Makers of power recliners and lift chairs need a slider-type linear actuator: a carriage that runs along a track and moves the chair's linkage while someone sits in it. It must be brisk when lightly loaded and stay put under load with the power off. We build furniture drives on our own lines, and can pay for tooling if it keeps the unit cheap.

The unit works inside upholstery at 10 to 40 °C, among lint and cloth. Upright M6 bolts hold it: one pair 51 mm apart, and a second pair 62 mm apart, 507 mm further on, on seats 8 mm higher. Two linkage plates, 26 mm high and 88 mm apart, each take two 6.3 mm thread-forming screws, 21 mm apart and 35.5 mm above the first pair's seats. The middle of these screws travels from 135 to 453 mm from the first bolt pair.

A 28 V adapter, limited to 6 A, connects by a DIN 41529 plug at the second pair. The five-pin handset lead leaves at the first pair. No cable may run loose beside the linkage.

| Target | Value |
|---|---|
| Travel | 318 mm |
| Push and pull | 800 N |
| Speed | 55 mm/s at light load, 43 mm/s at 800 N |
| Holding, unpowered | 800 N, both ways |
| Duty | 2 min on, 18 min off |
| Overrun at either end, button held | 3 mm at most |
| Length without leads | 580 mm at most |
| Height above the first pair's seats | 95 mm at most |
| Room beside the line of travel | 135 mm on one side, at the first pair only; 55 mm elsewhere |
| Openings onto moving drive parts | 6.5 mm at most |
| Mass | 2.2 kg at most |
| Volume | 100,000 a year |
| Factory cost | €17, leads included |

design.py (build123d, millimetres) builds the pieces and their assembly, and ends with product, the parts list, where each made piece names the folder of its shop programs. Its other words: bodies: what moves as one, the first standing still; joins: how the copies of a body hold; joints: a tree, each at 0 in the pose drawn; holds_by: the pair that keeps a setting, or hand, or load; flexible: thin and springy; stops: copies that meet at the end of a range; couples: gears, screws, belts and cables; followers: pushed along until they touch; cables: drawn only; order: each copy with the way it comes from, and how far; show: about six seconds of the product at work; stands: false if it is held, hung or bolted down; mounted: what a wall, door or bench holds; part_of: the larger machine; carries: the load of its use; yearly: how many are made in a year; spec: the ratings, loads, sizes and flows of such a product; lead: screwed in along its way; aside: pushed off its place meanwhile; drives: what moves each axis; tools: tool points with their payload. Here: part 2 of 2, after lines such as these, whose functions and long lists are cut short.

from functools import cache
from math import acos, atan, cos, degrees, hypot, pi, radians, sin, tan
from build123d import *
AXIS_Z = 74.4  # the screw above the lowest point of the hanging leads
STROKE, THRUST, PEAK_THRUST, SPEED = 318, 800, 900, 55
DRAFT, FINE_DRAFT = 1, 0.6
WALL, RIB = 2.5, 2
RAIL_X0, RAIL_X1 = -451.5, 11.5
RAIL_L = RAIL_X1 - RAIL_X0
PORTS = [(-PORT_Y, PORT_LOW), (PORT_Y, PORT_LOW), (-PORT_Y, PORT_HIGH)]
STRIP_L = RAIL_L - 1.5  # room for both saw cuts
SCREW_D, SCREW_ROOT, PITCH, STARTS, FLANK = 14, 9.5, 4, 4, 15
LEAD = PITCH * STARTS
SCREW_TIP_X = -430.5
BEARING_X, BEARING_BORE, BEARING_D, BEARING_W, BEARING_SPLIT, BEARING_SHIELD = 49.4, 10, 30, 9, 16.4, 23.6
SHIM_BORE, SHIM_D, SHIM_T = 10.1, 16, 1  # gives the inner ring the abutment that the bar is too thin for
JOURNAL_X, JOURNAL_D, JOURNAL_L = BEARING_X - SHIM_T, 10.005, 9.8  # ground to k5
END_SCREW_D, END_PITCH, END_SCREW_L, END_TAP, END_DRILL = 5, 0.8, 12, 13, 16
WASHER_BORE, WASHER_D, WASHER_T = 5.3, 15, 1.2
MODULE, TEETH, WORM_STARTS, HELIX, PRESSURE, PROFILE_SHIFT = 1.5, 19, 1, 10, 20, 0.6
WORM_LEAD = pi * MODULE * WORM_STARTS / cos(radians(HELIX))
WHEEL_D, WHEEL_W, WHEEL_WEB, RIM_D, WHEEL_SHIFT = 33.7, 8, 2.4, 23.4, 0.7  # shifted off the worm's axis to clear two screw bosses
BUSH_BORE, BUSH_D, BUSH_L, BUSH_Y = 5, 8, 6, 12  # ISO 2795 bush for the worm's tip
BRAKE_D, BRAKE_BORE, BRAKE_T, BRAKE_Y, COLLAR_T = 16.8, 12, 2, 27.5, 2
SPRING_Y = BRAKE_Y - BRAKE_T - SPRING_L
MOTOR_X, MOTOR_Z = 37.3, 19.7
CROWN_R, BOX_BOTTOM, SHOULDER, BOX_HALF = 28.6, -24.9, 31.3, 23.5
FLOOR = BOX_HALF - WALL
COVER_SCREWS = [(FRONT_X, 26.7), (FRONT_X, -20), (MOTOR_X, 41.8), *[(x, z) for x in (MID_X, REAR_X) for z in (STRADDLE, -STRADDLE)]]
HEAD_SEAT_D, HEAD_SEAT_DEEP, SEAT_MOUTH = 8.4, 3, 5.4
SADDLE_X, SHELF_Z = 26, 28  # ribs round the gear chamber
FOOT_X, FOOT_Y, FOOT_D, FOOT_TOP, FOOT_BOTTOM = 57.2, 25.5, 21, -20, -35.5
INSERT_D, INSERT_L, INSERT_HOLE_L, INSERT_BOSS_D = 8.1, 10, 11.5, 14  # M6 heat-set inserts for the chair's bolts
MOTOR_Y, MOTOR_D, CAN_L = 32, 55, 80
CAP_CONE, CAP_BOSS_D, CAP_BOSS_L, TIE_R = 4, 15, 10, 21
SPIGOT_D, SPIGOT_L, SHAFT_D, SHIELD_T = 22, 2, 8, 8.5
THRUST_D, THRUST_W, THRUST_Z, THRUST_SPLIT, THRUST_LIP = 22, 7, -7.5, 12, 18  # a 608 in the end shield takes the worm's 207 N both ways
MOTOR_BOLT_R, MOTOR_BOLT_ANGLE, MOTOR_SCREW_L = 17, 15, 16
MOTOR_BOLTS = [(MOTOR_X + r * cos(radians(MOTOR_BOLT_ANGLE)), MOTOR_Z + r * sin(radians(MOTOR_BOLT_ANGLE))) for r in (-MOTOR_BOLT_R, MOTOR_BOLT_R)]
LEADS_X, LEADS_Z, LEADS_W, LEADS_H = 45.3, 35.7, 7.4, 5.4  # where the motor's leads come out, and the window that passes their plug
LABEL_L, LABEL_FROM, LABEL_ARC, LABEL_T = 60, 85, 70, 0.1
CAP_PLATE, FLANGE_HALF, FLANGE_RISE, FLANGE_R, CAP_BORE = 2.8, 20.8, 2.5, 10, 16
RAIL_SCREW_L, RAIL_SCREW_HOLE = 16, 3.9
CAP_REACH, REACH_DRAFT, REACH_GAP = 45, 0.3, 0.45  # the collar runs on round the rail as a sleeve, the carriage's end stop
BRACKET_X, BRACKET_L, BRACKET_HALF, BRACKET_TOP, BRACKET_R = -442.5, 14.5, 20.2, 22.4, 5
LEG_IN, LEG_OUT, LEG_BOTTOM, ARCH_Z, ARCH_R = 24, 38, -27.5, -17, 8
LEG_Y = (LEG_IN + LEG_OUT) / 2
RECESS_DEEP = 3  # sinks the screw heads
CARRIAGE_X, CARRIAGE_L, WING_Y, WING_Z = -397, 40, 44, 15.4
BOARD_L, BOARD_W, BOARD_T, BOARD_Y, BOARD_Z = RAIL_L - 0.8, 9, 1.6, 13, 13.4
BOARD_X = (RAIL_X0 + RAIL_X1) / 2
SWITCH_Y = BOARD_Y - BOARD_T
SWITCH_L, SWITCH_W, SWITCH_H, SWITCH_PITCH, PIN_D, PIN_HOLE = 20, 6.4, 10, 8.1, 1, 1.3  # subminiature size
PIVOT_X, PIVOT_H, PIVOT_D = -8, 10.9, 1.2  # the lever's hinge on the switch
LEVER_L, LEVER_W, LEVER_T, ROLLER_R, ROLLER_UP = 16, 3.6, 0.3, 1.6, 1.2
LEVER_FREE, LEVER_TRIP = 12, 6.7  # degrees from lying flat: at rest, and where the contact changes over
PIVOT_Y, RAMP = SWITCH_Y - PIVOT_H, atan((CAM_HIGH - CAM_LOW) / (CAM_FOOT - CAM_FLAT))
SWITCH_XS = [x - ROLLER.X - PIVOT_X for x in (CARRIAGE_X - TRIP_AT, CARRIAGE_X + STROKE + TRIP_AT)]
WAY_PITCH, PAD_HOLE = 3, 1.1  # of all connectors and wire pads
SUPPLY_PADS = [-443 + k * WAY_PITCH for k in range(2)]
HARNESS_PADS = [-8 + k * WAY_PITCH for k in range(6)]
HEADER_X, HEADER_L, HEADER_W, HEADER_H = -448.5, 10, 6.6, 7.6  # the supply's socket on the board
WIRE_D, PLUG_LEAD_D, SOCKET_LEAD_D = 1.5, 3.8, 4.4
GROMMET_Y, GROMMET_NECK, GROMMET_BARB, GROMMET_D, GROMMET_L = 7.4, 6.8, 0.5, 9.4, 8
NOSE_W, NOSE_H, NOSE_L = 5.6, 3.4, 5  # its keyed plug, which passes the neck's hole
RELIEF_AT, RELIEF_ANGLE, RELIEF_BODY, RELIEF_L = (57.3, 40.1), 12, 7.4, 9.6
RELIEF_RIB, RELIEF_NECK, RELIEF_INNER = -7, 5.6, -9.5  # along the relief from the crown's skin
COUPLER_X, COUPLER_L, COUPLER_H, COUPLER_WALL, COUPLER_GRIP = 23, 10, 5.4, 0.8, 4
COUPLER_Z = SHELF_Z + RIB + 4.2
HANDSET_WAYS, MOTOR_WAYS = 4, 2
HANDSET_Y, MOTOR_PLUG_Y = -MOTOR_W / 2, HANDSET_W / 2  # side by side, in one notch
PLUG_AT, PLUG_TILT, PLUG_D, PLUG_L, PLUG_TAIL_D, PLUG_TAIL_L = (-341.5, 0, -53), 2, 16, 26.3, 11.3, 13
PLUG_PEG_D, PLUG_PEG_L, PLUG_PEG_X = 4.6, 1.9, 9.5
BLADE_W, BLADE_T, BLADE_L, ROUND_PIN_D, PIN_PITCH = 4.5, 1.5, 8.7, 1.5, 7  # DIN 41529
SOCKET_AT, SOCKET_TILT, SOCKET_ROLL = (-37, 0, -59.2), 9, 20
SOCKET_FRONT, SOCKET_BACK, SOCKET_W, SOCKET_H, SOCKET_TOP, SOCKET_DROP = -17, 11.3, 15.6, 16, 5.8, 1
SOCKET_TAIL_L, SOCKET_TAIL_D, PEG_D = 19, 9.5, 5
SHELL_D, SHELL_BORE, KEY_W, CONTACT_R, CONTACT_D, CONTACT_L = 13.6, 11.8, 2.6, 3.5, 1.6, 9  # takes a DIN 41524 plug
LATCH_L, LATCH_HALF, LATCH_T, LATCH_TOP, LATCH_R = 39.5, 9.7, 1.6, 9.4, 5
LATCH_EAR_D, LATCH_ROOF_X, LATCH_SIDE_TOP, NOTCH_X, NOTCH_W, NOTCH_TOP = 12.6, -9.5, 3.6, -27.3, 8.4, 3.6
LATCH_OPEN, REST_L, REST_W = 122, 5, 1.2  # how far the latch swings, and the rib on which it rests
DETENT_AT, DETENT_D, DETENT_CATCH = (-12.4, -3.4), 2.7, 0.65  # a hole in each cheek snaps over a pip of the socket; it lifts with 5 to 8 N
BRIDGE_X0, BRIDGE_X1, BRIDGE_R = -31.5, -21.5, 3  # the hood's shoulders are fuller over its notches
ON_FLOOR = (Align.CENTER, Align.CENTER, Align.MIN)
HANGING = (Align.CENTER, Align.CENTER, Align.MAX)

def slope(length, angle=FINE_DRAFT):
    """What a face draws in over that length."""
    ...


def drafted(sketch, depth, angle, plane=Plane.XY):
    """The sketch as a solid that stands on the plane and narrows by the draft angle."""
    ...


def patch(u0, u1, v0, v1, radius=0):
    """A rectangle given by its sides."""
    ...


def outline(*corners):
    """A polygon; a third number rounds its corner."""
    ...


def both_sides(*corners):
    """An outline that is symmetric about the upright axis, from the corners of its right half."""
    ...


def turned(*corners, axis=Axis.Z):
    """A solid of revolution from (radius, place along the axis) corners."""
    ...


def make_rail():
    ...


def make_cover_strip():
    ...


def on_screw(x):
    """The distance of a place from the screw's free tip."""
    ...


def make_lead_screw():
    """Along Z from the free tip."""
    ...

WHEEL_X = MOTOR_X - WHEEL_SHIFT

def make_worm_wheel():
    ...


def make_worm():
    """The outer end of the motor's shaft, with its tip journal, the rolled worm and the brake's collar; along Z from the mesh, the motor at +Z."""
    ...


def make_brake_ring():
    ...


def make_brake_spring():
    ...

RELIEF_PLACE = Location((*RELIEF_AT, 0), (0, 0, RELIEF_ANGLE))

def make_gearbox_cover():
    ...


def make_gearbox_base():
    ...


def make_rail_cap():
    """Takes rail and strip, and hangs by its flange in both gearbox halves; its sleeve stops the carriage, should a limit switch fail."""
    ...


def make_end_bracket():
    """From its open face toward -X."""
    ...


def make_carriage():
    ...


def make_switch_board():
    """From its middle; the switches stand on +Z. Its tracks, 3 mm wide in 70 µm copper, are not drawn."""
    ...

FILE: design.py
def make_limit_switch():
    """Its pins along X are common, normally open and normally closed."""
    with BuildPart() as switch:
        Box(SWITCH_L, SWITCH_W, SWITCH_H, align=ON_FLOOR)
        with Locations((PIVOT_X, 0, SWITCH_H)), GridLocations(0, LEVER_W + 1.2, 1, 2):  # two lugs carry the lever
            Box(2.4, 1, 2 * (PIVOT_H - SWITCH_H), align=ON_FLOOR)
        with Locations(Location((PIVOT_X, 0, PIVOT_H), (90, 0, 0))):
            Cylinder(PIVOT_D / 2 + 0.03, SWITCH_W, mode=Mode.SUBTRACT)
        with Locations((PIVOT_X + 4.5, 0, SWITCH_H)):
            Box(2, 2.9, PIVOT_H - SWITCH_H - LEVER_T, align=ON_FLOOR)
        with GridLocations(SWITCH_PITCH, 0, 3, 1):
            Cylinder(PIN_D / 2, BOARD_T + 1, align=HANGING)
    return switch.part


def make_switch_button():
    """The switch's hinged strip with its rounded tip, lying flat along X from the hinge."""
    with BuildPart() as lever:
        with BuildSketch(Plane.XZ):
            add(patch(0, LEVER_L - ROLLER_R + LEVER_T, -LEVER_T / 2, LEVER_T / 2))
            with Locations((LEVER_L, ROLLER_UP)):
                Circle(ROLLER_R)
                Rectangle(2 * ROLLER_R, ROLLER_UP, align=(Align.CENTER, Align.MAX))
                Circle(ROLLER_R - LEVER_T, mode=Mode.SUBTRACT)
                Rectangle(2 * (ROLLER_R - LEVER_T), 2 * ROLLER_R, align=(Align.CENTER, Align.MAX), mode=Mode.SUBTRACT)
        extrude(amount=LEVER_W / 2, both=True)
        Cylinder(PIVOT_D / 2, SWITCH_W - 0.6, rotation=(90, 0, 0))
    return lever.part


# ---------------------------------------------------------------- motor
def make_motor():
    """The can with its end shields and two magnets; the shaft points to +Z from the face at z = 0."""
    r, back, can, lip = MOTOR_D / 2, -CAN_L, 2, THRUST_LIP / 2
    with BuildPart() as motor:
        add(turned((lip, SPIGOT_L), (SPIGOT_D / 2 - 0.4, SPIGOT_L), (SPIGOT_D / 2, SPIGOT_L - 0.4), (SPIGOT_D / 2, 0), (r, 0, 0.8), (r, back + 3.4), (r - 0.3, back + 3.2),
                   (r, back + 3), (r, back, 1), (CAP_BOSS_D / 2 + 3, back - CAP_CONE), (CAP_BOSS_D / 2, back - CAP_CONE - 2), (CAP_BOSS_D / 2, back - CAP_BOSS_L, 1.5), (0, back - CAP_BOSS_L),
                   (0, back - CAP_BOSS_L + can), (SHAFT_D / 2 + 0.03, back - CAP_BOSS_L + can), (SHAFT_D / 2 + 0.03, back + 3), (r - can, back + 3), (r - can, -SHIELD_T), (lip, -SHIELD_T)))
        with Locations((0, 0, THRUST_Z)):  # the bearing's seat, between two lips
            Cylinder(THRUST_D / 2, THRUST_W, align=ON_FLOOR, mode=Mode.SUBTRACT)
        with BuildSketch(Plane.XY.offset(-26)):  # magnets
            Circle(r - can)
            Circle(19, mode=Mode.SUBTRACT)
            Rectangle(14, MOTOR_D, mode=Mode.SUBTRACT)
        extrude(amount=-44)
        with Locations((0, 0, -SHIELD_T)), PolarLocations(15.6, 2, 90):  # brushes in their holders
            Box(16, 6, 9, align=HANGING)
        with Locations((0, 0, back - 0.8)), PolarLocations(TIE_R, 2, 90):  # heads of the tie screws
            add(screw_head(8, 3.1), rotation=(180, 0, 0))
        with Locations((16, 0, -SHIELD_T)):  # thermal cut-out, on the brush plate
            Box(4, 14, 7, align=HANGING)
        with Locations(*[(x - MOTOR_X, z - MOTOR_Z, 0) for x, z in MOTOR_BOLTS]):
            Cylinder(2, 7, align=HANGING, mode=Mode.SUBTRACT)
        with Locations((LEADS_X - MOTOR_X, LEADS_Z - MOTOR_Z, 0)), GridLocations(WAY_PITCH, 0, MOTOR_WAYS, 1):  # two leads come out of the face
            Cylinder(WIRE_D / 2 + 0.1, SHIELD_T, align=HANGING, mode=Mode.SUBTRACT)
    return motor.part


def make_armature():
    """Shaft with a sleeve either side of the bearing, commutator, windings and slotted stack."""
    r, sleeve, collar = SHAFT_D / 2, THRUST_SPLIT / 2 - 0.5, MOTOR_Y - BRAKE_Y - COLLAR_T
    with BuildPart() as armature:
        add(turned((0, collar), (sleeve, collar), (sleeve, THRUST_Z + THRUST_W), (r, THRUST_Z + THRUST_W), (r, THRUST_Z), (sleeve, THRUST_Z), (sleeve, -SHIELD_T), (7.5, -SHIELD_T), (7.5, -19),
                   (15.5, -19, 4), (15.5, -75, 4), (6, -75), (6, 3.1 - CAN_L), (r, 3.1 - CAN_L), (r, -CAN_L - 6), (0, -CAN_L - 6)))
        with BuildSketch(Plane.XY.offset(-28)):
            Circle(18.5)
            with PolarLocations(18, 10):
                Rectangle(4, 2, mode=Mode.SUBTRACT)
        extrude(amount=-40)
    return armature.part


def make_thrust_inner():
    return ring(SHAFT_D, THRUST_SPLIT, THRUST_W)


def make_thrust_outer():
    return ring(THRUST_SPLIT + 0.1, THRUST_D, THRUST_W)


def make_rating_label():
    with BuildPart() as label:
        with BuildSketch(Plane.XZ):
            add(patch(MOTOR_D / 2, MOTOR_D / 2 + LABEL_T, -8, -8 - LABEL_L))
        revolve(axis=Axis.Z, revolution_arc=LABEL_ARC)
    return label.part


# ---------------------------------------------------------------- leads, connectors and latch
def spines(start, length, d, count, width):
    """Webs along X that tie the ribs of a strain relief together."""
    with BuildPart() as webs:
        with BuildSketch(Plane.YZ.offset(start)):
            with PolarLocations(0, count):
                Rectangle(d / 2, width, align=(Align.MIN, Align.CENTER))
        extrude(amount=length)
    return webs.part


def make_plug():
    """DIN 41529 plug moulded on the supply lead; its face at x = 0."""
    r, tail, end = PLUG_D / 2, PLUG_TAIL_D / 2, -PLUG_L - PLUG_TAIL_L
    with BuildPart() as plug:
        add(turned((0, 0), (r, 0, 0.4), (r, -PLUG_L, 1), (tail, -PLUG_L), (tail, end, 0.5), (0, end), axis=Axis.X))
        for x in (end + 4.6, end + 8.6):
            add(turned((tail - 1.2, x), (tail + 1, x), (tail + 1, x + 1.3), (tail - 1.2, x + 1.3), axis=Axis.X), mode=Mode.SUBTRACT)
        add(spines(end + 4, 7, PLUG_TAIL_D - 0.5, 12, 0.9))
        with Locations((-PLUG_PEG_X, 0, 0)):
            add(turned((0, -r - PLUG_PEG_L), (PLUG_PEG_D / 2, -r - PLUG_PEG_L, 1.4), (PLUG_PEG_D / 2, r + PLUG_PEG_L, 1.4), (0, r + PLUG_PEG_L)))
        add(make_plug_blade(), mode=Mode.SUBTRACT)
        add(make_plug_pin(), mode=Mode.SUBTRACT)
    return plug.part


def make_plug_blade():
    with BuildPart() as blade:
        with BuildSketch(Plane.XZ.offset(2)):
            add(patch(-BLADE_L, BLADE_L, -BLADE_W / 2, BLADE_W / 2, 1.3))
            with Locations((-BLADE_L / 2, 0)):  # its wire's eye anchors it in the moulding
                Circle(1, mode=Mode.SUBTRACT)
        extrude(amount=BLADE_T / 2, both=True)
    return blade.part


def make_plug_pin():
    with BuildPart() as pin:
        with Locations((0, PIN_PITCH - 2, 0)):
            r, barrel = ROUND_PIN_D / 2, -BLADE_L / 2  # its crimp barrel anchors it in the moulding
            add(turned((0, -BLADE_L), (2 * r, -BLADE_L), (2 * r, barrel), (r, barrel), (r, BLADE_L - 1, 0.6), (0, BLADE_L - 1), axis=Axis.X))
    return pin.part


def ribbed_tail(start, length, d, core, ribs):
    """Corners of a strain relief along its axis: a plain part, then ribs."""
    corners = [(d / 2, start)]
    for k in range(ribs, 0, -1):
        x = start + length - 3.1 * k
        corners += [(d / 2 - 0.15 * (ribs - k), x), (core / 2, x), (core / 2, x + 1.4), (d / 2 - 0.15 * (ribs - k + 1), x + 1.4)]
    return corners + [(d / 2 - 0.15 * ribs, start + length)]


def make_socket():
    """Five-pin handset socket moulded on its lead, from the latch's pivot."""
    with BuildPart() as socket:
        with Locations(((SOCKET_FRONT + SOCKET_BACK) / 2, 0, SOCKET_TOP)):
            Box(SOCKET_BACK - SOCKET_FRONT, SOCKET_W, SOCKET_H, align=HANGING)
        fillet(socket.edges().group_by(Axis.X)[-1] + socket.edges().filter_by(Axis.X), 1.5)
        with Locations((0, 0, -SOCKET_DROP)):
            add(turned((0, SOCKET_BACK), *ribbed_tail(SOCKET_BACK, SOCKET_TAIL_L, SOCKET_TAIL_D, 6.4, 3), (0, SOCKET_BACK + SOCKET_TAIL_L), axis=Axis.X))
            add(spines(SOCKET_BACK, SOCKET_TAIL_L - 1, SOCKET_TAIL_D - 1.2, 2, 1.6))
        # a pip with flanks of 45 degrees on each side catches the latch
        cheek = LATCH_HALF - LATCH_T - 0.05 + slope(LATCH_TOP - LATCH_T - DETENT_AT[1])
        top, foot = cheek + DETENT_CATCH, DETENT_D / 2 + cheek - SOCKET_W / 2
        with Locations((DETENT_AT[0], 0, DETENT_AT[1])):
            pip = [(foot, SOCKET_W / 2), (DETENT_D / 2 - DETENT_CATCH, top), (0, top)]
            add(turned(*pip, *[(r, -y) for r, y in reversed(pip)], axis=Axis.Y))
        add(turned((0, -LATCH_HALF), (PEG_D / 2 - 0.6, -LATCH_HALF), (PEG_D / 2, 0.6 - LATCH_HALF), (PEG_D / 2, LATCH_HALF - 0.6), (PEG_D / 2 - 0.6, LATCH_HALF), (0, LATCH_HALF), axis=Axis.Y))
        # groove for the plug's shell, its keyway and five contacts
        with BuildSketch(Plane.YZ.offset(SOCKET_FRONT)):
            with Locations((0, SOCKET_TOP - SOCKET_H / 2)):
                Circle(SHELL_D / 2)
                Circle(SHELL_BORE / 2, mode=Mode.SUBTRACT)
                with Locations((0, SHELL_BORE / 2 - 0.6)):
                    Rectangle(KEY_W, 2)
                with PolarLocations(CONTACT_R, 5, 180, 180, endpoint=True):
                    Circle(CONTACT_D / 2)
        extrude(amount=CONTACT_L, mode=Mode.SUBTRACT)
    return socket.part


def latch_hollow(radius=LATCH_R - LATCH_T):
    """The room under the latch's hood, across the socket."""
    half, top, low = LATCH_HALF - LATCH_T - 0.05, LATCH_TOP - LATCH_T, -LATCH_EAR_D
    return both_sides((half + slope(top - low), low), (half, top, radius) if radius else (half, top))


def make_latch():
    """A hood that swings on the socket's pegs; its notches drop over the pegs of the mating plug."""
    ear, half = LATCH_EAR_D / 2, NOTCH_W / 2
    with BuildPart() as latch:
        with BuildSketch(Plane.YZ.offset(-LATCH_L)):
            add(both_sides((LATCH_HALF, -ear), (LATCH_HALF, LATCH_TOP, LATCH_R)))
            add(latch_hollow(), mode=Mode.SUBTRACT)
        extrude(amount=LATCH_L + LATCH_ROOF_X)
        with BuildSketch(Plane.YZ.offset(BRIDGE_X0)):
            add(both_sides((LATCH_HALF, -ear), (LATCH_HALF, LATCH_TOP, BRIDGE_R)))
            add(latch_hollow(), mode=Mode.SUBTRACT)
        extrude(amount=BRIDGE_X1 - BRIDGE_X0)
        with BuildSketch(Plane.YZ.offset(LATCH_ROOF_X)):  # two flat cheeks run on to the ears
            Rectangle(2 * LATCH_HALF, 2 * ear)
            add(latch_hollow(0), mode=Mode.SUBTRACT)
        extrude(amount=ear - LATCH_ROOF_X)
        with BuildSketch(Plane.XZ):
            add(outline((-LATCH_L, -ear, 0.6), (0, -ear), (0, LATCH_SIDE_TOP), (LATCH_ROOF_X, LATCH_SIDE_TOP), (LATCH_ROOF_X - 0.3, LATCH_TOP + 1), (-LATCH_L, LATCH_TOP + 1)))
            Circle(ear)
            Circle(PEG_D / 2 + 0.12, mode=Mode.SUBTRACT)
            with Locations(DETENT_AT):
                Circle(DETENT_D / 2, mode=Mode.SUBTRACT)
            add(outline((NOTCH_X - half, -ear - 1), (NOTCH_X + half + 1, -ear - 1), (NOTCH_X + half - 0.6, NOTCH_TOP, 3.4), (NOTCH_X - half + 0.3, NOTCH_TOP, 3.4)), mode=Mode.SUBTRACT)
        extrude(amount=LATCH_HALF + 1, both=True, mode=Mode.INTERSECT)
        # closed, it rests on the socket by a rib under its roof
        roof = LATCH_TOP - LATCH_T
        under_roof = Plane((0, 0, roof), x_dir=(1, 0, 0), z_dir=(0, 0, -1))
        add(drafted(patch(SOCKET_FRONT, SOCKET_FRONT + REST_L, -REST_W / 2, REST_W / 2, 0.5), roof - SOCKET_TOP, DRAFT, under_roof))
    return latch.part


def make_strain_relief():
    """Along X from the crown's skin; its neck lies in a rib of both halves."""
    r, neck, bore = RELIEF_BODY / 2, RELIEF_NECK / 2, SOCKET_LEAD_D / 2
    low, high = RELIEF_RIB - RIB / 2 - 0.15, RELIEF_RIB + RIB / 2 + 0.15
    with BuildPart() as relief:
        add(turned((bore, RELIEF_INNER), (r, RELIEF_INNER), (r, low), (neck, low), (neck, high), *ribbed_tail(high, RELIEF_L - high, RELIEF_BODY, 5.6, 2), (bore, RELIEF_L), axis=Axis.X))
        add(spines(1, RELIEF_L - 2, RELIEF_BODY - 0.7, 4, 1.2), rotation=(45, 0, 0))
        Cylinder(bore, 2 * RELIEF_L, rotation=(0, 90, 0), mode=Mode.SUBTRACT)
    return relief.part


def keyed(width, height):
    """The section of a plug; two bevels let it in one way only."""
    half, top = width / 2, height / 2
    return both_sides((half - 1, -top), (half, 1 - top), (half, top))


def make_grommet():
    """Moulded on the supply lead: a keyed plug, a barbed neck that snaps in the bracket, and a tail. Along X from the bracket's inner face."""
    neck, wall, mouth = GROMMET_NECK / 2, RAIL_X0 - BRACKET_X + BRACKET_L - RECESS_DEEP, HEADER_X - RAIL_X0
    with BuildPart() as grommet:
        add(turned((0, mouth - 0.3), (neck - 0.2, mouth - 0.3), (neck + GROMMET_BARB, 0.5), (neck + GROMMET_BARB, 0), (neck, 0), (neck, -wall), (GROMMET_D / 2, -wall),
                   (PLUG_LEAD_D / 2 + 1.1, -wall - GROMMET_L), (0, -wall - GROMMET_L), axis=Axis.X))
        with BuildSketch(Plane.YZ):
            add(keyed(NOSE_W, NOSE_H))
        extrude(amount=mouth + NOSE_L)
    return grommet.part


def make_supply_connector():
    """A keyed two-way header that lies on the switch board; along X from its mouth, on the plug's axis."""
    board = SWITCH_Y - GROMMET_Y
    with BuildPart() as header:
        with BuildSketch(Plane.YZ):
            add(patch(board - HEADER_H, board, -HEADER_W / 2, HEADER_W / 2))
        extrude(amount=HEADER_L)
        with BuildSketch(Plane.YZ):
            add(keyed(NOSE_W + 0.3, NOSE_H + 0.3))
        extrude(amount=NOSE_L + 0.5, mode=Mode.SUBTRACT)
        chamfer(header.faces().sort_by(Axis.X)[0].inner_wires()[0].edges(), 0.3)
        with Locations(*[Location((x - HEADER_X, board, 0), (-90, 0, 0)) for x in SUPPLY_PADS]):
            Cylinder(PAD_HOLE / 2 - 0.1, BOARD_T + 1, align=ON_FLOOR)
    return header.part


def coupler_plug(ways):
    """Along X, from the back of its socket."""
    with BuildPart() as plug:
        with BuildSketch(Plane.YZ.offset(COUPLER_GRIP)):
            add(keyed(ways * WAY_PITCH, COUPLER_H - 2 * COUPLER_WALL))
        extrude(amount=COUPLER_L)
    return plug.part


def coupler_socket(ways):
    """Along X from its back; two ridges straddle a rib of the gearbox."""
    width, rib = ways * WAY_PITCH + 2 * COUPLER_WALL, SADDLE_X + RIB / 2 - COUPLER_X
    with BuildPart() as socket:
        Box(COUPLER_L, width, COUPLER_H, align=(Align.MIN, Align.CENTER, Align.CENTER))
        with Locations((rib, 0, 0)), GridLocations(RIB + 1.5, 0, 2, 1):
            Box(1, width, COUPLER_H + 2)
        add(coupler_plug(ways), mode=Mode.SUBTRACT)
    return socket.part


def make_harness_socket():
    return coupler_socket(HANDSET_WAYS)


def make_harness_plug():
    return coupler_plug(HANDSET_WAYS)


def make_motor_socket():
    return coupler_socket(MOTOR_WAYS)


def make_motor_plug():
    return coupler_plug(MOTOR_WAYS)


# ---------------------------------------------------------------- standard parts
def screw_head(d, height):
    """A pan head with a cross recess."""
    with BuildPart() as head:
        add(turned((0, 0), (d / 2, 0), (d / 2, 0.55 * height), (0.33 * d, height, d / 4), (0, height)))
        for angle in (0, 90):
            with BuildSketch(Plane.XZ.rotated((0, 0, angle))):
                add(both_sides((0.08 * d, 0.35 * height), (0.3 * d, height + 0.1)))
            extrude(amount=0.065 * d, both=True, mode=Mode.SUBTRACT)
    return head.part


def pan_screw(d, length, head_d, head_h, point, tip_d):
    with BuildPart() as screw:
        add(screw_head(head_d, head_h))
        add(turned((0, 0), (0, -length), (tip_d / 2, -length), (d / 2, point - length), (d / 2, 0)))
    return screw.part


def make_cover_screw():
    return pan_screw(3.9, 32, 7.4, 3.2, 3.1, 0.8)


def make_rail_screw():
    return pan_screw(3.5, RAIL_SCREW_L, 6.6, 2.9, 2.8, 0.7)


def make_motor_screw():
    with BuildPart() as screw:
        add(turned((0, -MOTOR_SCREW_L), (1.55, -MOTOR_SCREW_L), (2, 0.45 - MOTOR_SCREW_L), (2, 0), (3.5, 0), (3.5, 4, 0.4), (0, 4)))
        with BuildSketch(Plane.XY.offset(4)):
            RegularPolygon(1.5, 6, major_radius=False)
        extrude(amount=-2, mode=Mode.SUBTRACT)
    return screw.part


def make_end_screw():
    with BuildPart() as screw:
        r = END_SCREW_D / 2
        add(turned((0, -END_SCREW_L), (r - 0.6, -END_SCREW_L), (r, 0.6 - END_SCREW_L), (r, 0), (4.75, 0), (4.75, 0.4), (4.3, 1.1), (1.9, 2.75), (0, 2.75)))
        with BuildSketch(Plane.XY.offset(2.75)):
            RegularPolygon(1.5, 6, major_radius=False)
        extrude(amount=-1.6, mode=Mode.SUBTRACT)
    return screw.part


def ring(bore, d, height):
    with BuildPart() as part:
        with BuildSketch():
            Circle(d / 2)
            Circle(bore / 2, mode=Mode.SUBTRACT)
        extrude(amount=height)
    return part.part


def make_washer():
    return ring(WASHER_BORE, WASHER_D, WASHER_T)


def make_shim():
    return ring(SHIM_BORE, SHIM_D, SHIM_T)


def make_tip_bush():
    bore, r = BUSH_BORE / 2, BUSH_D / 2
    with BuildPart() as bush:
        add(turned((bore + 0.3, 0), (r - 0.3, 0), (r, 0.3), (r, BUSH_L - 0.3), (r - 0.3, BUSH_L), (bore + 0.3, BUSH_L), (bore, BUSH_L - 0.3), (bore, 0.3)))
    return bush.part


def make_bearing_inner():
    return ring(BEARING_BORE, BEARING_SPLIT, BEARING_W)


def make_bearing_outer():
    r, shield, bore = BEARING_D / 2, BEARING_SHIELD / 2, BEARING_SPLIT / 2 + 0.05
    with BuildPart() as outer:
        add(turned((bore, 0.3), (shield, 0.3), (shield, 0), (r, 0), (r, BEARING_W), (shield, BEARING_W), (shield, BEARING_W - 0.3), (bore, BEARING_W - 0.3)))
    return outer.part


def make_insert():
    """A plain pilot leads, and the knurl follows."""
    # the knurl melts 0.3 a side into the wall; it is drawn at the hole's size
    knurl, pilot = INSERT_D / 2, INSERT_D / 2 - 0.1
    with BuildPart() as insert:
        add(turned((3, 0), (3, -INSERT_L), (pilot, -INSERT_L), (pilot, 2 - INSERT_L), (knurl, 2.5 - INSERT_L), (knurl, 0)))
    return insert.part


# ---------------------------------------------------------------- assembly
def at(x, y, z, turn=(0, 0, 0)):
    return Location((x, y, AXIS_Z + z), turn)


ALONG_SCREW, TO_TIP, TO_COVER, TO_MOTOR, DOWNWARD = (0, 90, 0), (0, -90, 0), (90, 0, 0), (-90, 0, 0), (180, 0, 0)
GEARBOX_PLACE = at(0, 0, 0, TO_COVER)
MOTOR_PLACE = at(MOTOR_X, MOTOR_Y, MOTOR_Z, TO_COVER)
PLUG_PLACE = at(*PLUG_AT, (0, PLUG_TILT, 0))
SOCKET_PLACE = at(*SOCKET_AT, (0, -SOCKET_TILT, 0)) * Rot(-SOCKET_ROLL, 0, 0)
BRACKET_SEAT_X = BRACKET_X - BRACKET_L + RECESS_DEEP
WORM_PHASE = 90 + 360 * (WHEEL_W / 2 + WHEEL_SHIFT) * tan(radians(HELIX)) / WORM_LEAD

if __name__ == "__main__":
    cover_screw, rail_screw, motor_screw, insert = make_cover_screw(), make_rail_screw(), make_motor_screw(), make_insert()
    switch, button = make_limit_switch(), make_switch_button()
    assembly = Compound(children=[
        GEARBOX_PLACE * make_gearbox_base(),  # Gearbox base-1
        GEARBOX_PLACE * make_gearbox_cover(),  # Gearbox cover-1
        *[at(x, HEAD_SEAT_DEEP - BOX_HALF, z, TO_COVER) * cover_screw for x, z in COVER_SCREWS],  # Cover screw
        *[at(FOOT_X, y, FOOT_BOTTOM, DOWNWARD) * insert for y in (FOOT_Y, -FOOT_Y)],  # Foot insert
        *[at(BRACKET_X - BRACKET_L / 2, y, LEG_BOTTOM, DOWNWARD) * insert for y in (LEG_Y, -LEG_Y)],  # Foot insert
        MOTOR_PLACE * make_motor(),  # Motor-1
        MOTOR_PLACE * make_armature(),  # Armature-1
        MOTOR_PLACE * Pos(0, 0, THRUST_Z) * make_thrust_inner(),  # Thrust inner ring-1
        MOTOR_PLACE * Pos(0, 0, THRUST_Z) * make_thrust_outer(),  # Thrust outer ring-1
        MOTOR_PLACE * Rot(0, 0, LABEL_FROM) * make_rating_label(),  # Rating label-1
        *[at(x, FLOOR, z, TO_COVER) * motor_screw for x, z in MOTOR_BOLTS],  # Motor screw

        at(MOTOR_X, 0, MOTOR_Z, TO_MOTOR) * Rot(0, 0, WORM_PHASE) * make_worm(),  # Worm-1
        at(MOTOR_X, -BUSH_Y, MOTOR_Z, TO_COVER) * make_tip_bush(),  # Tip bush-1
        at(MOTOR_X, BRAKE_Y, MOTOR_Z, TO_COVER) * Rot(0, 0, MOTOR_BOLT_ANGLE) * make_brake_ring(),  # Brake ring-1
        at(MOTOR_X, SPRING_Y, MOTOR_Z, TO_MOTOR) * make_brake_spring(),  # Brake spring-1
        at(SCREW_TIP_X, 0, 0, ALONG_SCREW) * make_lead_screw(),  # Lead screw-1
        at(WHEEL_X, 0, 0, ALONG_SCREW) * make_worm_wheel(),  # Worm wheel-1
        at(JOURNAL_X, 0, 0, ALONG_SCREW) * make_shim(),  # Shim-1
        at(BEARING_X, 0, 0, ALONG_SCREW) * make_bearing_inner(),  # Bearing inner ring-1
        at(BEARING_X, 0, 0, ALONG_SCREW) * make_bearing_outer(),  # Bearing outer ring-1
        at(BEARING_X + BEARING_W, 0, 0, ALONG_SCREW) * make_washer(),  # Washer-1
        at(BEARING_X + BEARING_W + WASHER_T, 0, 0, ALONG_SCREW) * make_end_screw(),  # End screw-1
        at(RAIL_X0, 0, 0) * make_rail(),  # Rail-1
        at(RAIL_X0 + (RAIL_L - STRIP_L) / 2, 0, 0) * make_cover_strip(),  # Cover strip-1
        at(0, 0, 0) * make_rail_cap(),  # Rail cap-1
        at(BRACKET_X, 0, 0) * make_end_bracket(),  # End bracket-1
        *[at(RAIL_X1 + CAP_PLATE, y, z, ALONG_SCREW) * rail_screw for y, z in PORTS],  # Rail screw
        *[at(BRACKET_SEAT_X, y, z, TO_TIP) * rail_screw for y, z in PORTS],  # Rail screw
        at(CARRIAGE_X, 0, 0) * make_carriage(),  # Carriage-1
        at(BOARD_X, BOARD_Y, BOARD_Z, TO_COVER) * make_switch_board(),  # Switch board-1
        *[at(x, SWITCH_Y, BOARD_Z, TO_COVER) * switch for x in SWITCH_XS],  # Limit switch
        at(SWITCH_XS[0] + PIVOT_X, PIVOT_Y, BOARD_Z, TO_COVER) * Rot(0, -LEVER_TRIP, 0) * button,  # Switch button-1
        at(SWITCH_XS[1] + PIVOT_X, PIVOT_Y, BOARD_Z, TO_COVER) * Rot(0, -LEVER_FREE, 0) * button,  # Switch button-2
        at(COUPLER_X, HANDSET_Y, COUPLER_Z) * make_harness_socket(),  # Harness socket-1
        at(COUPLER_X, HANDSET_Y, COUPLER_Z) * make_harness_plug(),  # Harness plug-1
        at(COUPLER_X, MOTOR_PLUG_Y, COUPLER_Z) * make_motor_socket(),  # Motor socket-1
        at(COUPLER_X, MOTOR_PLUG_Y, COUPLER_Z) * make_motor_plug(),  # Motor plug-1
        GEARBOX_PLACE * RELIEF_PLACE * make_strain_relief(),  # Strain relief-1
        SOCKET_PLACE * make_socket(),  # Handset socket-1
        SOCKET_PLACE * make_latch(),  # Latch-1
        at(RAIL_X0, GROMMET_Y, BOARD_Z) * make_grommet(),  # Grommet-1
        at(HEADER_X, GROMMET_Y, BOARD_Z) * make_supply_connector(),  # Supply connector-1
        PLUG_PLACE * make_plug(),  # Supply plug-1
        PLUG_PLACE * make_plug_blade(),  # Plug blade-1
        PLUG_PLACE * make_plug_pin(),  # Plug pin-1
    ])


# ---------------------------------------------------------------- wiring
def spot(x, y, z):
    return [x, y, AXIS_Z + z]


def way(angle):
    """A direction in the plane of the track, in degrees up from +X."""
    return [cos(radians(angle)), 0, sin(radians(angle))]


def on_relief(along, y=0, up=0):
    return list((GEARBOX_PLACE * RELIEF_PLACE * Location((along, up, -y))).position)


def cable(d, finish, *points):
    return {"d": d, "finish": finish, "through": [["frame", list(place), list(heading)] for place, heading in points]}


PLUS_X, MINUS_X, PLUS_Y, MINUS_Y, UP, DOWN = [1, 0, 0], [-1, 0, 0], [0, 1, 0], [0, -1, 0], [0, 0, 1], [0, 0, -1]
BEND = 3.2 * WIRE_D
RED, BLACK, WHITE, BLUE = "red plastic", "black plastic", "white plastic", "blue plastic"
# line A, plus, minus and line B of the handset; then line B and the switched line of the motor
WAYS = [y + (k - (ways - 1) / 2) * WAY_PITCH for y, ways in ((HANDSET_Y, HANDSET_WAYS), (MOTOR_PLUG_Y, MOTOR_WAYS)) for k in range(ways)]
COLOURS = [WHITE, RED, BLACK, BLUE, BLUE, WHITE]
TAIL_YS = [SWITCH_Y - BEND - k * (WIRE_D + 0.1) for k in reversed(range(len(WAYS)))]  # side by side under the rail's roof, clear of the carriage's fin
PLUG_TAIL = (PLUG_PLACE * Location((-PLUG_L - PLUG_TAIL_L, 0, 0))).position
SOCKET_TAIL = (SOCKET_PLACE * Location((SOCKET_BACK + SOCKET_TAIL_L, 0, -SOCKET_DROP))).position
GROMMET_OUT = BRACKET_SEAT_X - GROMMET_L
RISER_X, COUPLER_END = COUPLER_X - BEND, COUPLER_X + COUPLER_GRIP + COUPLER_L

supply_lead = cable(PLUG_LEAD_D, BLACK, (spot(GROMMET_OUT, GROMMET_Y, BOARD_Z), MINUS_X), (spot(-474, GROMMET_Y, 6.5), way(238)), (spot(-478, GROMMET_Y, -10), DOWN),
                    (spot(-470.5, 5, -30), way(-52)), (spot(-451, 2, -43), way(-23)), (spot(-423, 0, -50), way(-7)), (PLUG_TAIL, way(-PLUG_TILT)))
handset_lead = cable(SOCKET_LEAD_D, BLACK, (on_relief(RELIEF_INNER), way(RELIEF_ANGLE)), (on_relief(RELIEF_L), way(RELIEF_ANGLE)), (spot(78, 0, 38), way(-39)),
                     (spot(88.8, 0, 25), way(-61)), (spot(94.3, 0, 5), DOWN), (spot(89, 0, -19), way(242)), (spot(73.5, 0, -34.5), way(211)), (spot(47, 0, -46), way(196)),
                     (SOCKET_TAIL, way(180 + SOCKET_TILT)))
board_tails = [cable(WIRE_D, colour, (spot(x, SWITCH_Y, BOARD_Z), MINUS_Y), (spot(x, lane + BEND - 0.1, BOARD_Z), MINUS_Y), (spot(x + BEND, lane, BOARD_Z), PLUS_X),
                     (spot(RISER_X - BEND, lane, BOARD_Z), PLUS_X), (spot(RISER_X, lane, BOARD_Z + BEND), UP), (spot(RISER_X, y, COUPLER_Z - BEND), UP), (spot(COUPLER_X, y, COUPLER_Z), PLUS_X))
               for x, lane, y, colour in zip(HARNESS_PADS, TAIL_YS, WAYS, COLOURS)]
handset_cores = [cable(WIRE_D, colour, (on_relief(RELIEF_INNER, *core), way(180 + RELIEF_ANGLE)), (spot(COUPLER_END, y, COUPLER_Z), MINUS_X))
                 for core, y, colour in zip(((-0.8, -0.8), (-0.8, 0.8), (0.8, -0.8), (0.8, 0.8)), WAYS, COLOURS)]
motor_wires = [cable(WIRE_D, colour, (spot(x, MOTOR_Y, LEADS_Z), MINUS_Y), (spot(x, y + x - COUPLER_END, LEADS_Z), MINUS_Y), (spot(COUPLER_END, y, COUPLER_Z), MINUS_X))
               for x, y, colour in zip((LEADS_X + WAY_PITCH / 2, LEADS_X - WAY_PITCH / 2), WAYS[HANDSET_WAYS:], COLOURS[HANDSET_WAYS:])]


def copies(name, *numbers):
    return [f"{name}-{k}" for k in numbers]


MOTOR = ("worm-shaft DC motor 55 mm, brushed, 28 V 2 A 48 W 3900 rpm, 5 A at 10% duty, 300 N of end thrust: "
         "rolled module 1.5 worm and brake collar on its shaft, 110 C thermal cut-out, varistor and two leads")
SWITCH = "subminiature changeover micro switch with simulated-roller lever, 10 A, 20 x 6.4 x 10"
SUPPLY_PLUG = "two-pin DIN 41529 plug moulded on its lead, 30 V 5 A"
COUPLER, MOTOR_COUPLER = (f"{ways}-way keyed wire connector, 3 mm pitch, 8 A" for ways in ("four", "two"))
BLACK_NYLON = {"material": "PA6-GF30", "finish": "#2a2a2e plastic"}
FOOT_INSERTS = copies("Foot insert", 1, 2, 3, 4)
LATCH_AXIS = list((SOCKET_PLACE * Location((0, 1, 0))).position - SOCKET_PLACE.position)
LATCH_LIFT = list((SOCKET_PLACE * Location((0, 0, 1))).position - SOCKET_PLACE.position)

product = {
    "name": "Recliner slider actuator",
    "yearly": 100000,
    "pieces": {
        "Gearbox base": {"folder": "gearbox_base", **BLACK_NYLON},
        "Gearbox cover": {"folder": "gearbox_cover", **BLACK_NYLON},
        "Rail cap": {"folder": "rail_cap", **BLACK_NYLON},
        "End bracket": {"folder": "end_bracket", **BLACK_NYLON},
        "Rail": {"folder": "rail", "material": "aluminium 6063-T6", "finish": "aluminium"},
        "Cover strip": {"folder": "cover_strip", "material": "aluminium 6063-T6", "finish": "aluminium"},
        "Carriage": {"folder": "carriage", "material": "acetal (POM)", "finish": "white plastic"},
        "Lead screw": {"folder": "lead_screw", "material": "steel C45", "finish": "blackened steel",
                       "threads": [{"male": False, "d": END_SCREW_D, "pitch": END_PITCH, "from": [0, 0, on_screw(JOURNAL_X) + JOURNAL_L], "to": [0, 0, on_screw(JOURNAL_X) + JOURNAL_L - END_TAP]}]},
        "Worm wheel": {"folder": "worm_wheel", "material": "acetal (POM)", "finish": "white plastic"},
        "Brake ring": {"folder": "brake_ring", "material": "sintered bronze", "finish": "bronze"},
        "Brake spring": {"folder": "brake_spring", "material": "spring steel", "finish": "steel"},
        "Switch board": {"folder": "switch_board", "material": "FR4", "finish": "black plastic"},
        "Latch": {"folder": "latch", "material": "PA6", "finish": "black plastic", "flexible": True},  # its cheeks spring over the pegs
        "Motor": {"bought": MOTOR, "material": "steel", "finish": "black paint", "grams": 450,
                  "threads": [{"male": False, "d": 4, "pitch": 0.7, "from": [x - MOTOR_X, z - MOTOR_Z, 0], "to": [x - MOTOR_X, z - MOTOR_Z, -7]} for x, z in MOTOR_BOLTS]},
        "Armature": {"bought": MOTOR, "material": "steel", "finish": "copper", "grams": 300},
        "Thrust inner ring": {"bought": MOTOR, "material": "bearing steel 100Cr6", "finish": "steel", "grams": 3},
        "Thrust outer ring": {"bought": MOTOR, "material": "bearing steel 100Cr6", "finish": "steel", "grams": 9},
        "Worm": {"bought": MOTOR, "material": "steel", "finish": "steel", "grams": 20},
        "Tip bush": {"bought": "oil-filled sintered bronze bush ISO 2795 5 x 8 x 6", "material": "sintered bronze", "finish": "bronze", "grams": 1.2},
        "Rating label": {"bought": "self-adhesive polyester label 60 x 34", "material": "PET", "finish": "white plastic", "grams": 0.3},
        "Bearing inner ring": {"bought": "BEARING 6200"},
        "Bearing outer ring": {"bought": "BEARING 6200"},
        "Shim": {"bought": "shim ring DIN 988 10 x 16 x 1", "material": "steel", "finish": "steel", "grams": 1},
        "Washer": {"bought": "large plain washer ISO 7093 5.3 x 15 x 1.2", "material": "steel", "finish": "zinc steel", "grams": 1.5},
        "End screw": {"bought": "ISO7380 M5x12"},
        "Cover screw": {"bought": "TAPPING 3.9x32", "finish": "zinc steel"},
        "Rail screw": {"bought": "TAPPING 3.5x16", "finish": "zinc steel"},
        "Motor screw": {"bought": "ISO4762 M4x16", "finish": "zinc steel"},
        "Foot insert": {"bought": "brass heat-set insert M6 x 10, 8.7 over the knurl, for a hole of 8.1", "material": "brass", "finish": "brass", "grams": 2.3,
                        "threads": [{"male": False, "d": 6, "pitch": 1, "from": [0, 0, 0], "to": [0, 0, -INSERT_L]}]},
        "Limit switch": {"bought": SWITCH, "material": "PBT-GF30", "finish": "black plastic", "grams": 1.6},
        "Switch button": {"bought": SWITCH, "material": "stainless steel 304", "finish": "steel", "grams": 0.2},
        "Harness socket": {"bought": COUPLER, "material": "PA6", "finish": "white plastic", "grams": 1.2},
        "Harness plug": {"bought": COUPLER, "material": "PA6", "finish": "white plastic", "grams": 0.8},
        "Motor socket": {"bought": MOTOR_COUPLER, "material": "PA6", "finish": "white plastic", "grams": 0.7},
        "Motor plug": {"bought": MOTOR_COUPLER, "material": "PA6", "finish": "white plastic", "grams": 0.4},
        "Strain relief": {"bought": "ribbed strain relief moulded on the 4.4 mm handset lead", "material": "PVC", "finish": "black plastic", "grams": 0.5},
        "Grommet": {"bought": "snap-in strain relief with a keyed two-way plug, 8 A, moulded on the 3.8 mm supply lead", "material": "PVC", "finish": "black plastic", "grams": 1.2},
        "Supply connector": {"bought": "two-way keyed right-angle board header, 3 mm pitch, 8 A", "material": "PA6", "finish": "black plastic", "grams": 0.8},
        "Handset socket": {"bought": "five-pin latching socket moulded on its lead, 30 V 5 A", "material": "PVC", "finish": "black plastic", "grams": 10},
        "Supply plug": {"bought": SUPPLY_PLUG, "material": "PVC", "finish": "black plastic", "grams": 8},
        "Plug blade": {"bought": SUPPLY_PLUG, "material": "brass", "finish": "nickel", "grams": 1},
        "Plug pin": {"bought": SUPPLY_PLUG, "material": "brass", "finish": "nickel", "grams": 0.3},
    },
    "bodies": {
        "frame": ["Gearbox base-1"],
        "carriage": ["Carriage-1"],
        "screw": ["Lead screw-1", "Worm wheel-1", "Shim-1", "Bearing inner ring-1", "Washer-1", "End screw-1"],
        "rotor": ["Armature-1", "Thrust inner ring-1", "Worm-1"],
        "far button": ["Switch button-1"],
        "near button": ["Switch button-2"],
        "latch": ["Latch-1"],
    },
    "joins": [
        ["Worm wheel-1", "Lead screw-1", "press"],  # on the knurl
        ["Tip bush-1", "Gearbox cover-1", "press"],
        ["Bearing inner ring-1", "Lead screw-1", "press"],
        ["Rating label-1", "Motor-1", "glue"],
        ["End screw-1", "Lead screw-1", "glue"],  # threadlocker
        *[[screw, "Motor-1", "glue"] for screw in copies("Motor screw", 1, 2)],  # threadlocker
        # the inserts are melted in hot
        *[[insert, host, "press"] for insert, host in zip(FOOT_INSERTS, ["Gearbox base-1", "Gearbox cover-1", "End bracket-1", "End bracket-1"])],
        *[[part, "Switch board-1", "solder"] for part in (*copies("Limit switch", 1, 2), "Supply connector-1")],
        ["Grommet-1", "End bracket-1", "snap"],
    ],
    "joints": [
        # a limit switch shorts the motor at each end of this range; beyond it the bracket's tongues and the rail cap's sleeve are the hard stops
        {"name": "stroke", "type": "slide", "on": "frame", "moves": "carriage", "at": spot(CARRIAGE_X, 0, 0), "axis": PLUS_X, "range": [0, STROKE]},
        {"name": "screw", "type": "hinge", "on": "frame", "moves": "screw", "at": spot(BEARING_X + BEARING_W / 2, 0, 0), "axis": PLUS_X},
        {"name": "motor", "type": "hinge", "on": "frame", "moves": "rotor", "at": spot(MOTOR_X, MOTOR_Y, MOTOR_Z), "axis": PLUS_Y, "holds_by": ["Brake ring-1", "Worm-1"]},
        {"name": "far limit", "type": "hinge", "on": "frame", "moves": "far button", "at": spot(SWITCH_XS[0] + PIVOT_X, PIVOT_Y, BOARD_Z), "axis": UP, "range": [LEVER_TRIP - LEVER_FREE, LEVER_TRIP]},
        {"name": "near limit", "type": "hinge", "on": "frame", "moves": "near button", "at": spot(SWITCH_XS[1] + PIVOT_X, PIVOT_Y, BOARD_Z), "axis": UP, "range": [0, LEVER_FREE]},
        {"name": "latch", "type": "hinge", "on": "frame", "moves": "latch", "at": list(SOCKET_PLACE.position), "axis": LATCH_AXIS, "range": [0, LATCH_OPEN], "holds_by": ["Latch-1", "Handset socket-1"]},
    ],
    "stops": [{"joint": "latch", "at": angle, "between": ["Latch-1", "Handset socket-1"]} for angle in (0, LATCH_OPEN)],
    "couples": [
        {"follows": "screw", "drive": "stroke", "ratio": -360 / LEAD, "between": ["Lead screw-1", "Carriage-1"], "starts": STARTS},
        {"follows": "motor", "drive": "screw", "ratio": TEETH / WORM_STARTS, "between": ["Worm-1", "Worm wheel-1"], "starts": WORM_STARTS},
    ],
    "followers": [
        {"joint": "far limit", "between": ["Switch button-1", "Carriage-1"], "toward": -1},
        {"joint": "near limit", "between": ["Switch button-2", "Carriage-1"], "toward": -1},
    ],
    # 3,900 rpm through 19 to 1 and a lead of 16 give 55 mm/s. That is the speed at the motor's continuous 2 A and 56 W, where it pushes about 210 N.
    # The motor has 0.06 N m/A and 1.7 ohm, and takes 0.3 A idle. Greased, the rolled worm and the screw on its rail are about 63% and 68% efficient.
    # With the brake's drag, 800 N take 0.29 N m and 5.1 A (143 W) at 43 mm/s; the adapter's limit of 6 A gives 970 N, and over 800 N from rest.
    # "rated" is for 2 minutes on and 18 off, which warms the motor as a steady 1.6 A would. Stalled, its thermal cut-out opens.
    # Neither stage locks itself: at rest 800 N put 0.027 N m on the motor when new and 0.043 when run in. The brake holds 0.037 and the motor's own drag 0.018, either way.
    "drives": [{"joint": "stroke", "by": ["Motor-1", "Armature-1"], "rated": THRUST, "peak": PEAK_THRUST, "speed": SPEED, "brake": True}],
    "tools": [{"on": "Carriage-1", "at": spot(CARRIAGE_X, 0, 0), "payload_kg": round(THRUST / 9.81)}],
    "carries": [{"on": ["Carriage-1"], "newtons": THRUST, "way": PLUS_X}],
    # Supply: 28 V DC from the chair's adapter, 2 A continuous, 5 A for a stroke at full load, and limited to 6 A; plugs, wires, tracks and switches bear that duty.
    #   Plug, supply_lead, the keyed plug of its grommet and the supply connector reach the board's plus and minus tracks;
    #   two board_tails, the four-way coupler and two handset_cores lead them on through handset_lead to the socket.
    # Driver: the handset's rocker, which reverses lines A and B and shorts them at rest; letting it go cuts the drive.
    # Motor: both lines come by handset_cores, the four-way coupler and board_tails to the board, and leave it by board_tails, the keyed two-way coupler and motor_wires.
    #   Line A passes the closed contacts of both limit switches; with A positive the carriage leaves the gearbox.
    # Limits: a tripped switch takes the motor off line A and shorts it to line B through a diode, which stops it within 2 mm, with the rocker held or not.
    #   A second diode at each switch passes the current for backing away.
    # The brake is a sprung friction ring, and takes no current. There is no encoder or fan.
    "cables": [supply_lead, *board_tails, *handset_cores, *motor_wires, handset_lead],
    "order": [
        {"put": ["Gearbox base-1"]},
        {"put": ["Foot insert-1"], "from": DOWN, "travel": 15},
        {"group": "board", "steps": [
            {"put": ["Switch board-1"]},
            {"put": ["Limit switch-1", "Switch button-1"], "from": MINUS_Y, "travel": 10},
            {"put": ["Limit switch-2", "Switch button-2"], "from": MINUS_Y, "travel": 10},
            {"put": ["Supply connector-1"], "from": MINUS_Y, "travel": 10}]},
        {"group": "spindle", "steps": [
            {"put": ["Lead screw-1"]},
            {"put": ["Worm wheel-1"], "from": PLUS_X, "travel": 45},
            {"put": ["Shim-1"], "from": PLUS_X, "travel": 15},
            {"put": ["Bearing inner ring-1", "Bearing outer ring-1"], "from": PLUS_X, "travel": 15},
            {"put": ["Washer-1"], "from": PLUS_X, "travel": 10},
            {"put": ["End screw-1"], "from": PLUS_X, "travel": 20}]},
        {"group": "bracket", "steps": [
            {"put": ["End bracket-1"]},
            {"put": copies("Foot insert", 3, 4), "from": DOWN, "travel": 15}]},
        {"group": "track", "steps": [
            {"put": ["Rail-1"]},
            {"put": ["@board"], "from": PLUS_X, "travel": RAIL_L + 5},
            {"put": ["Carriage-1"], "from": MINUS_X, "travel": 80, "aside": {"Switch button-1": [0, 1.3, 0]}},
            {"put": ["Rail cap-1"], "from": PLUS_X, "travel": CAP_REACH + 20},
            {"put": copies("Rail screw", 1, 2, 3), "from": PLUS_X, "travel": 25},
            {"put": ["@spindle"], "path": [[4 * LEAD, 0, 0], [400, 0, 0]], "lead": LEAD, "at": spot(0, 0, 0)},
            {"put": ["Cover strip-1"], "from": MINUS_X, "travel": RAIL_L + 5},
            {"put": ["@bracket"], "from": MINUS_X, "travel": 30},
            {"put": copies("Rail screw", 4, 5, 6), "from": MINUS_X, "travel": 25},
            {"put": ["Grommet-1"], "from": MINUS_X, "travel": 20}]},
        {"put": ["@track"], "from": MINUS_Y, "travel": 60},
        {"put": ["Brake spring-1"], "from": PLUS_Y, "travel": 25},
        {"put": ["Brake ring-1"], "from": PLUS_Y, "travel": 15},
        {"group": "drive", "steps": [
            {"put": ["Motor-1", "Thrust outer ring-1", "Armature-1", "Thrust inner ring-1", "Worm-1"]},
            {"put": ["Rating label-1"], "from": way(LABEL_FROM + LABEL_ARC / 2), "travel": 15}]},
        {"put": ["@drive"], "path": [[0, 4 * WORM_LEAD, 0], [0, 35, 0]], "lead": WORM_LEAD, "at": spot(MOTOR_X, 0, MOTOR_Z)},
        {"put": copies("Motor screw", 1, 2), "from": MINUS_Y, "travel": 45},
        # each plug is pushed into its socket in the open, and the pair then laid in the notch
        {"put": ["Motor socket-1", "Motor plug-1"], "from": MINUS_Y, "travel": 40},
        {"put": ["Harness socket-1", "Harness plug-1"], "from": MINUS_Y, "travel": 30},
        {"put": ["Strain relief-1"], "from": MINUS_Y, "travel": 30},
        {"group": "cover", "steps": [{"put": ["Gearbox cover-1"]}, {"put": ["Foot insert-2"], "from": DOWN, "travel": 15}, {"put": ["Tip bush-1"], "from": PLUS_Y, "travel": 25}]},
        {"put": ["@cover"], "from": MINUS_Y, "travel": 40},
        {"put": copies("Cover screw", *range(1, 8)), "from": MINUS_Y, "travel": 40},
        {"put": ["Supply plug-1", "Plug blade-1", "Plug pin-1"], "from": MINUS_Y, "travel": 30},
        {"put": ["Handset socket-1"], "from": MINUS_Y, "travel": 30},
        {"put": ["Latch-1"], "from": LATCH_LIFT, "travel": 20},
    ],
    "show": [{"move": {"stroke": STROKE}, "seconds": STROKE / SPEED, "steady": True}, {"move": {"stroke": 0}, "seconds": STROKE / SPEED, "steady": True}],
    "stands": False,
    "mounted": FOOT_INSERTS,
    "part_of": "recliner chair",
    "spec": {
        "grams": 1975,
        "volts": 28,
        "watts": 56,  # the motor's continuous rating; a stroke at full load takes 143
        "work": [{"drive": "stroke", "by": "motor", "out": "stroke", "travel": STROKE, "newtons": THRUST, "rated": PEAK_THRUST}],
        "loads": [{"on": "Carriage-1", "newtons": THRUST, "way": heading, "at": spot(CARRIAGE_X, 0, 0)} for heading in (PLUS_X, MINUS_X)],
        "mates": [[insert, "M6"] for insert in FOOT_INSERTS],
    },
}
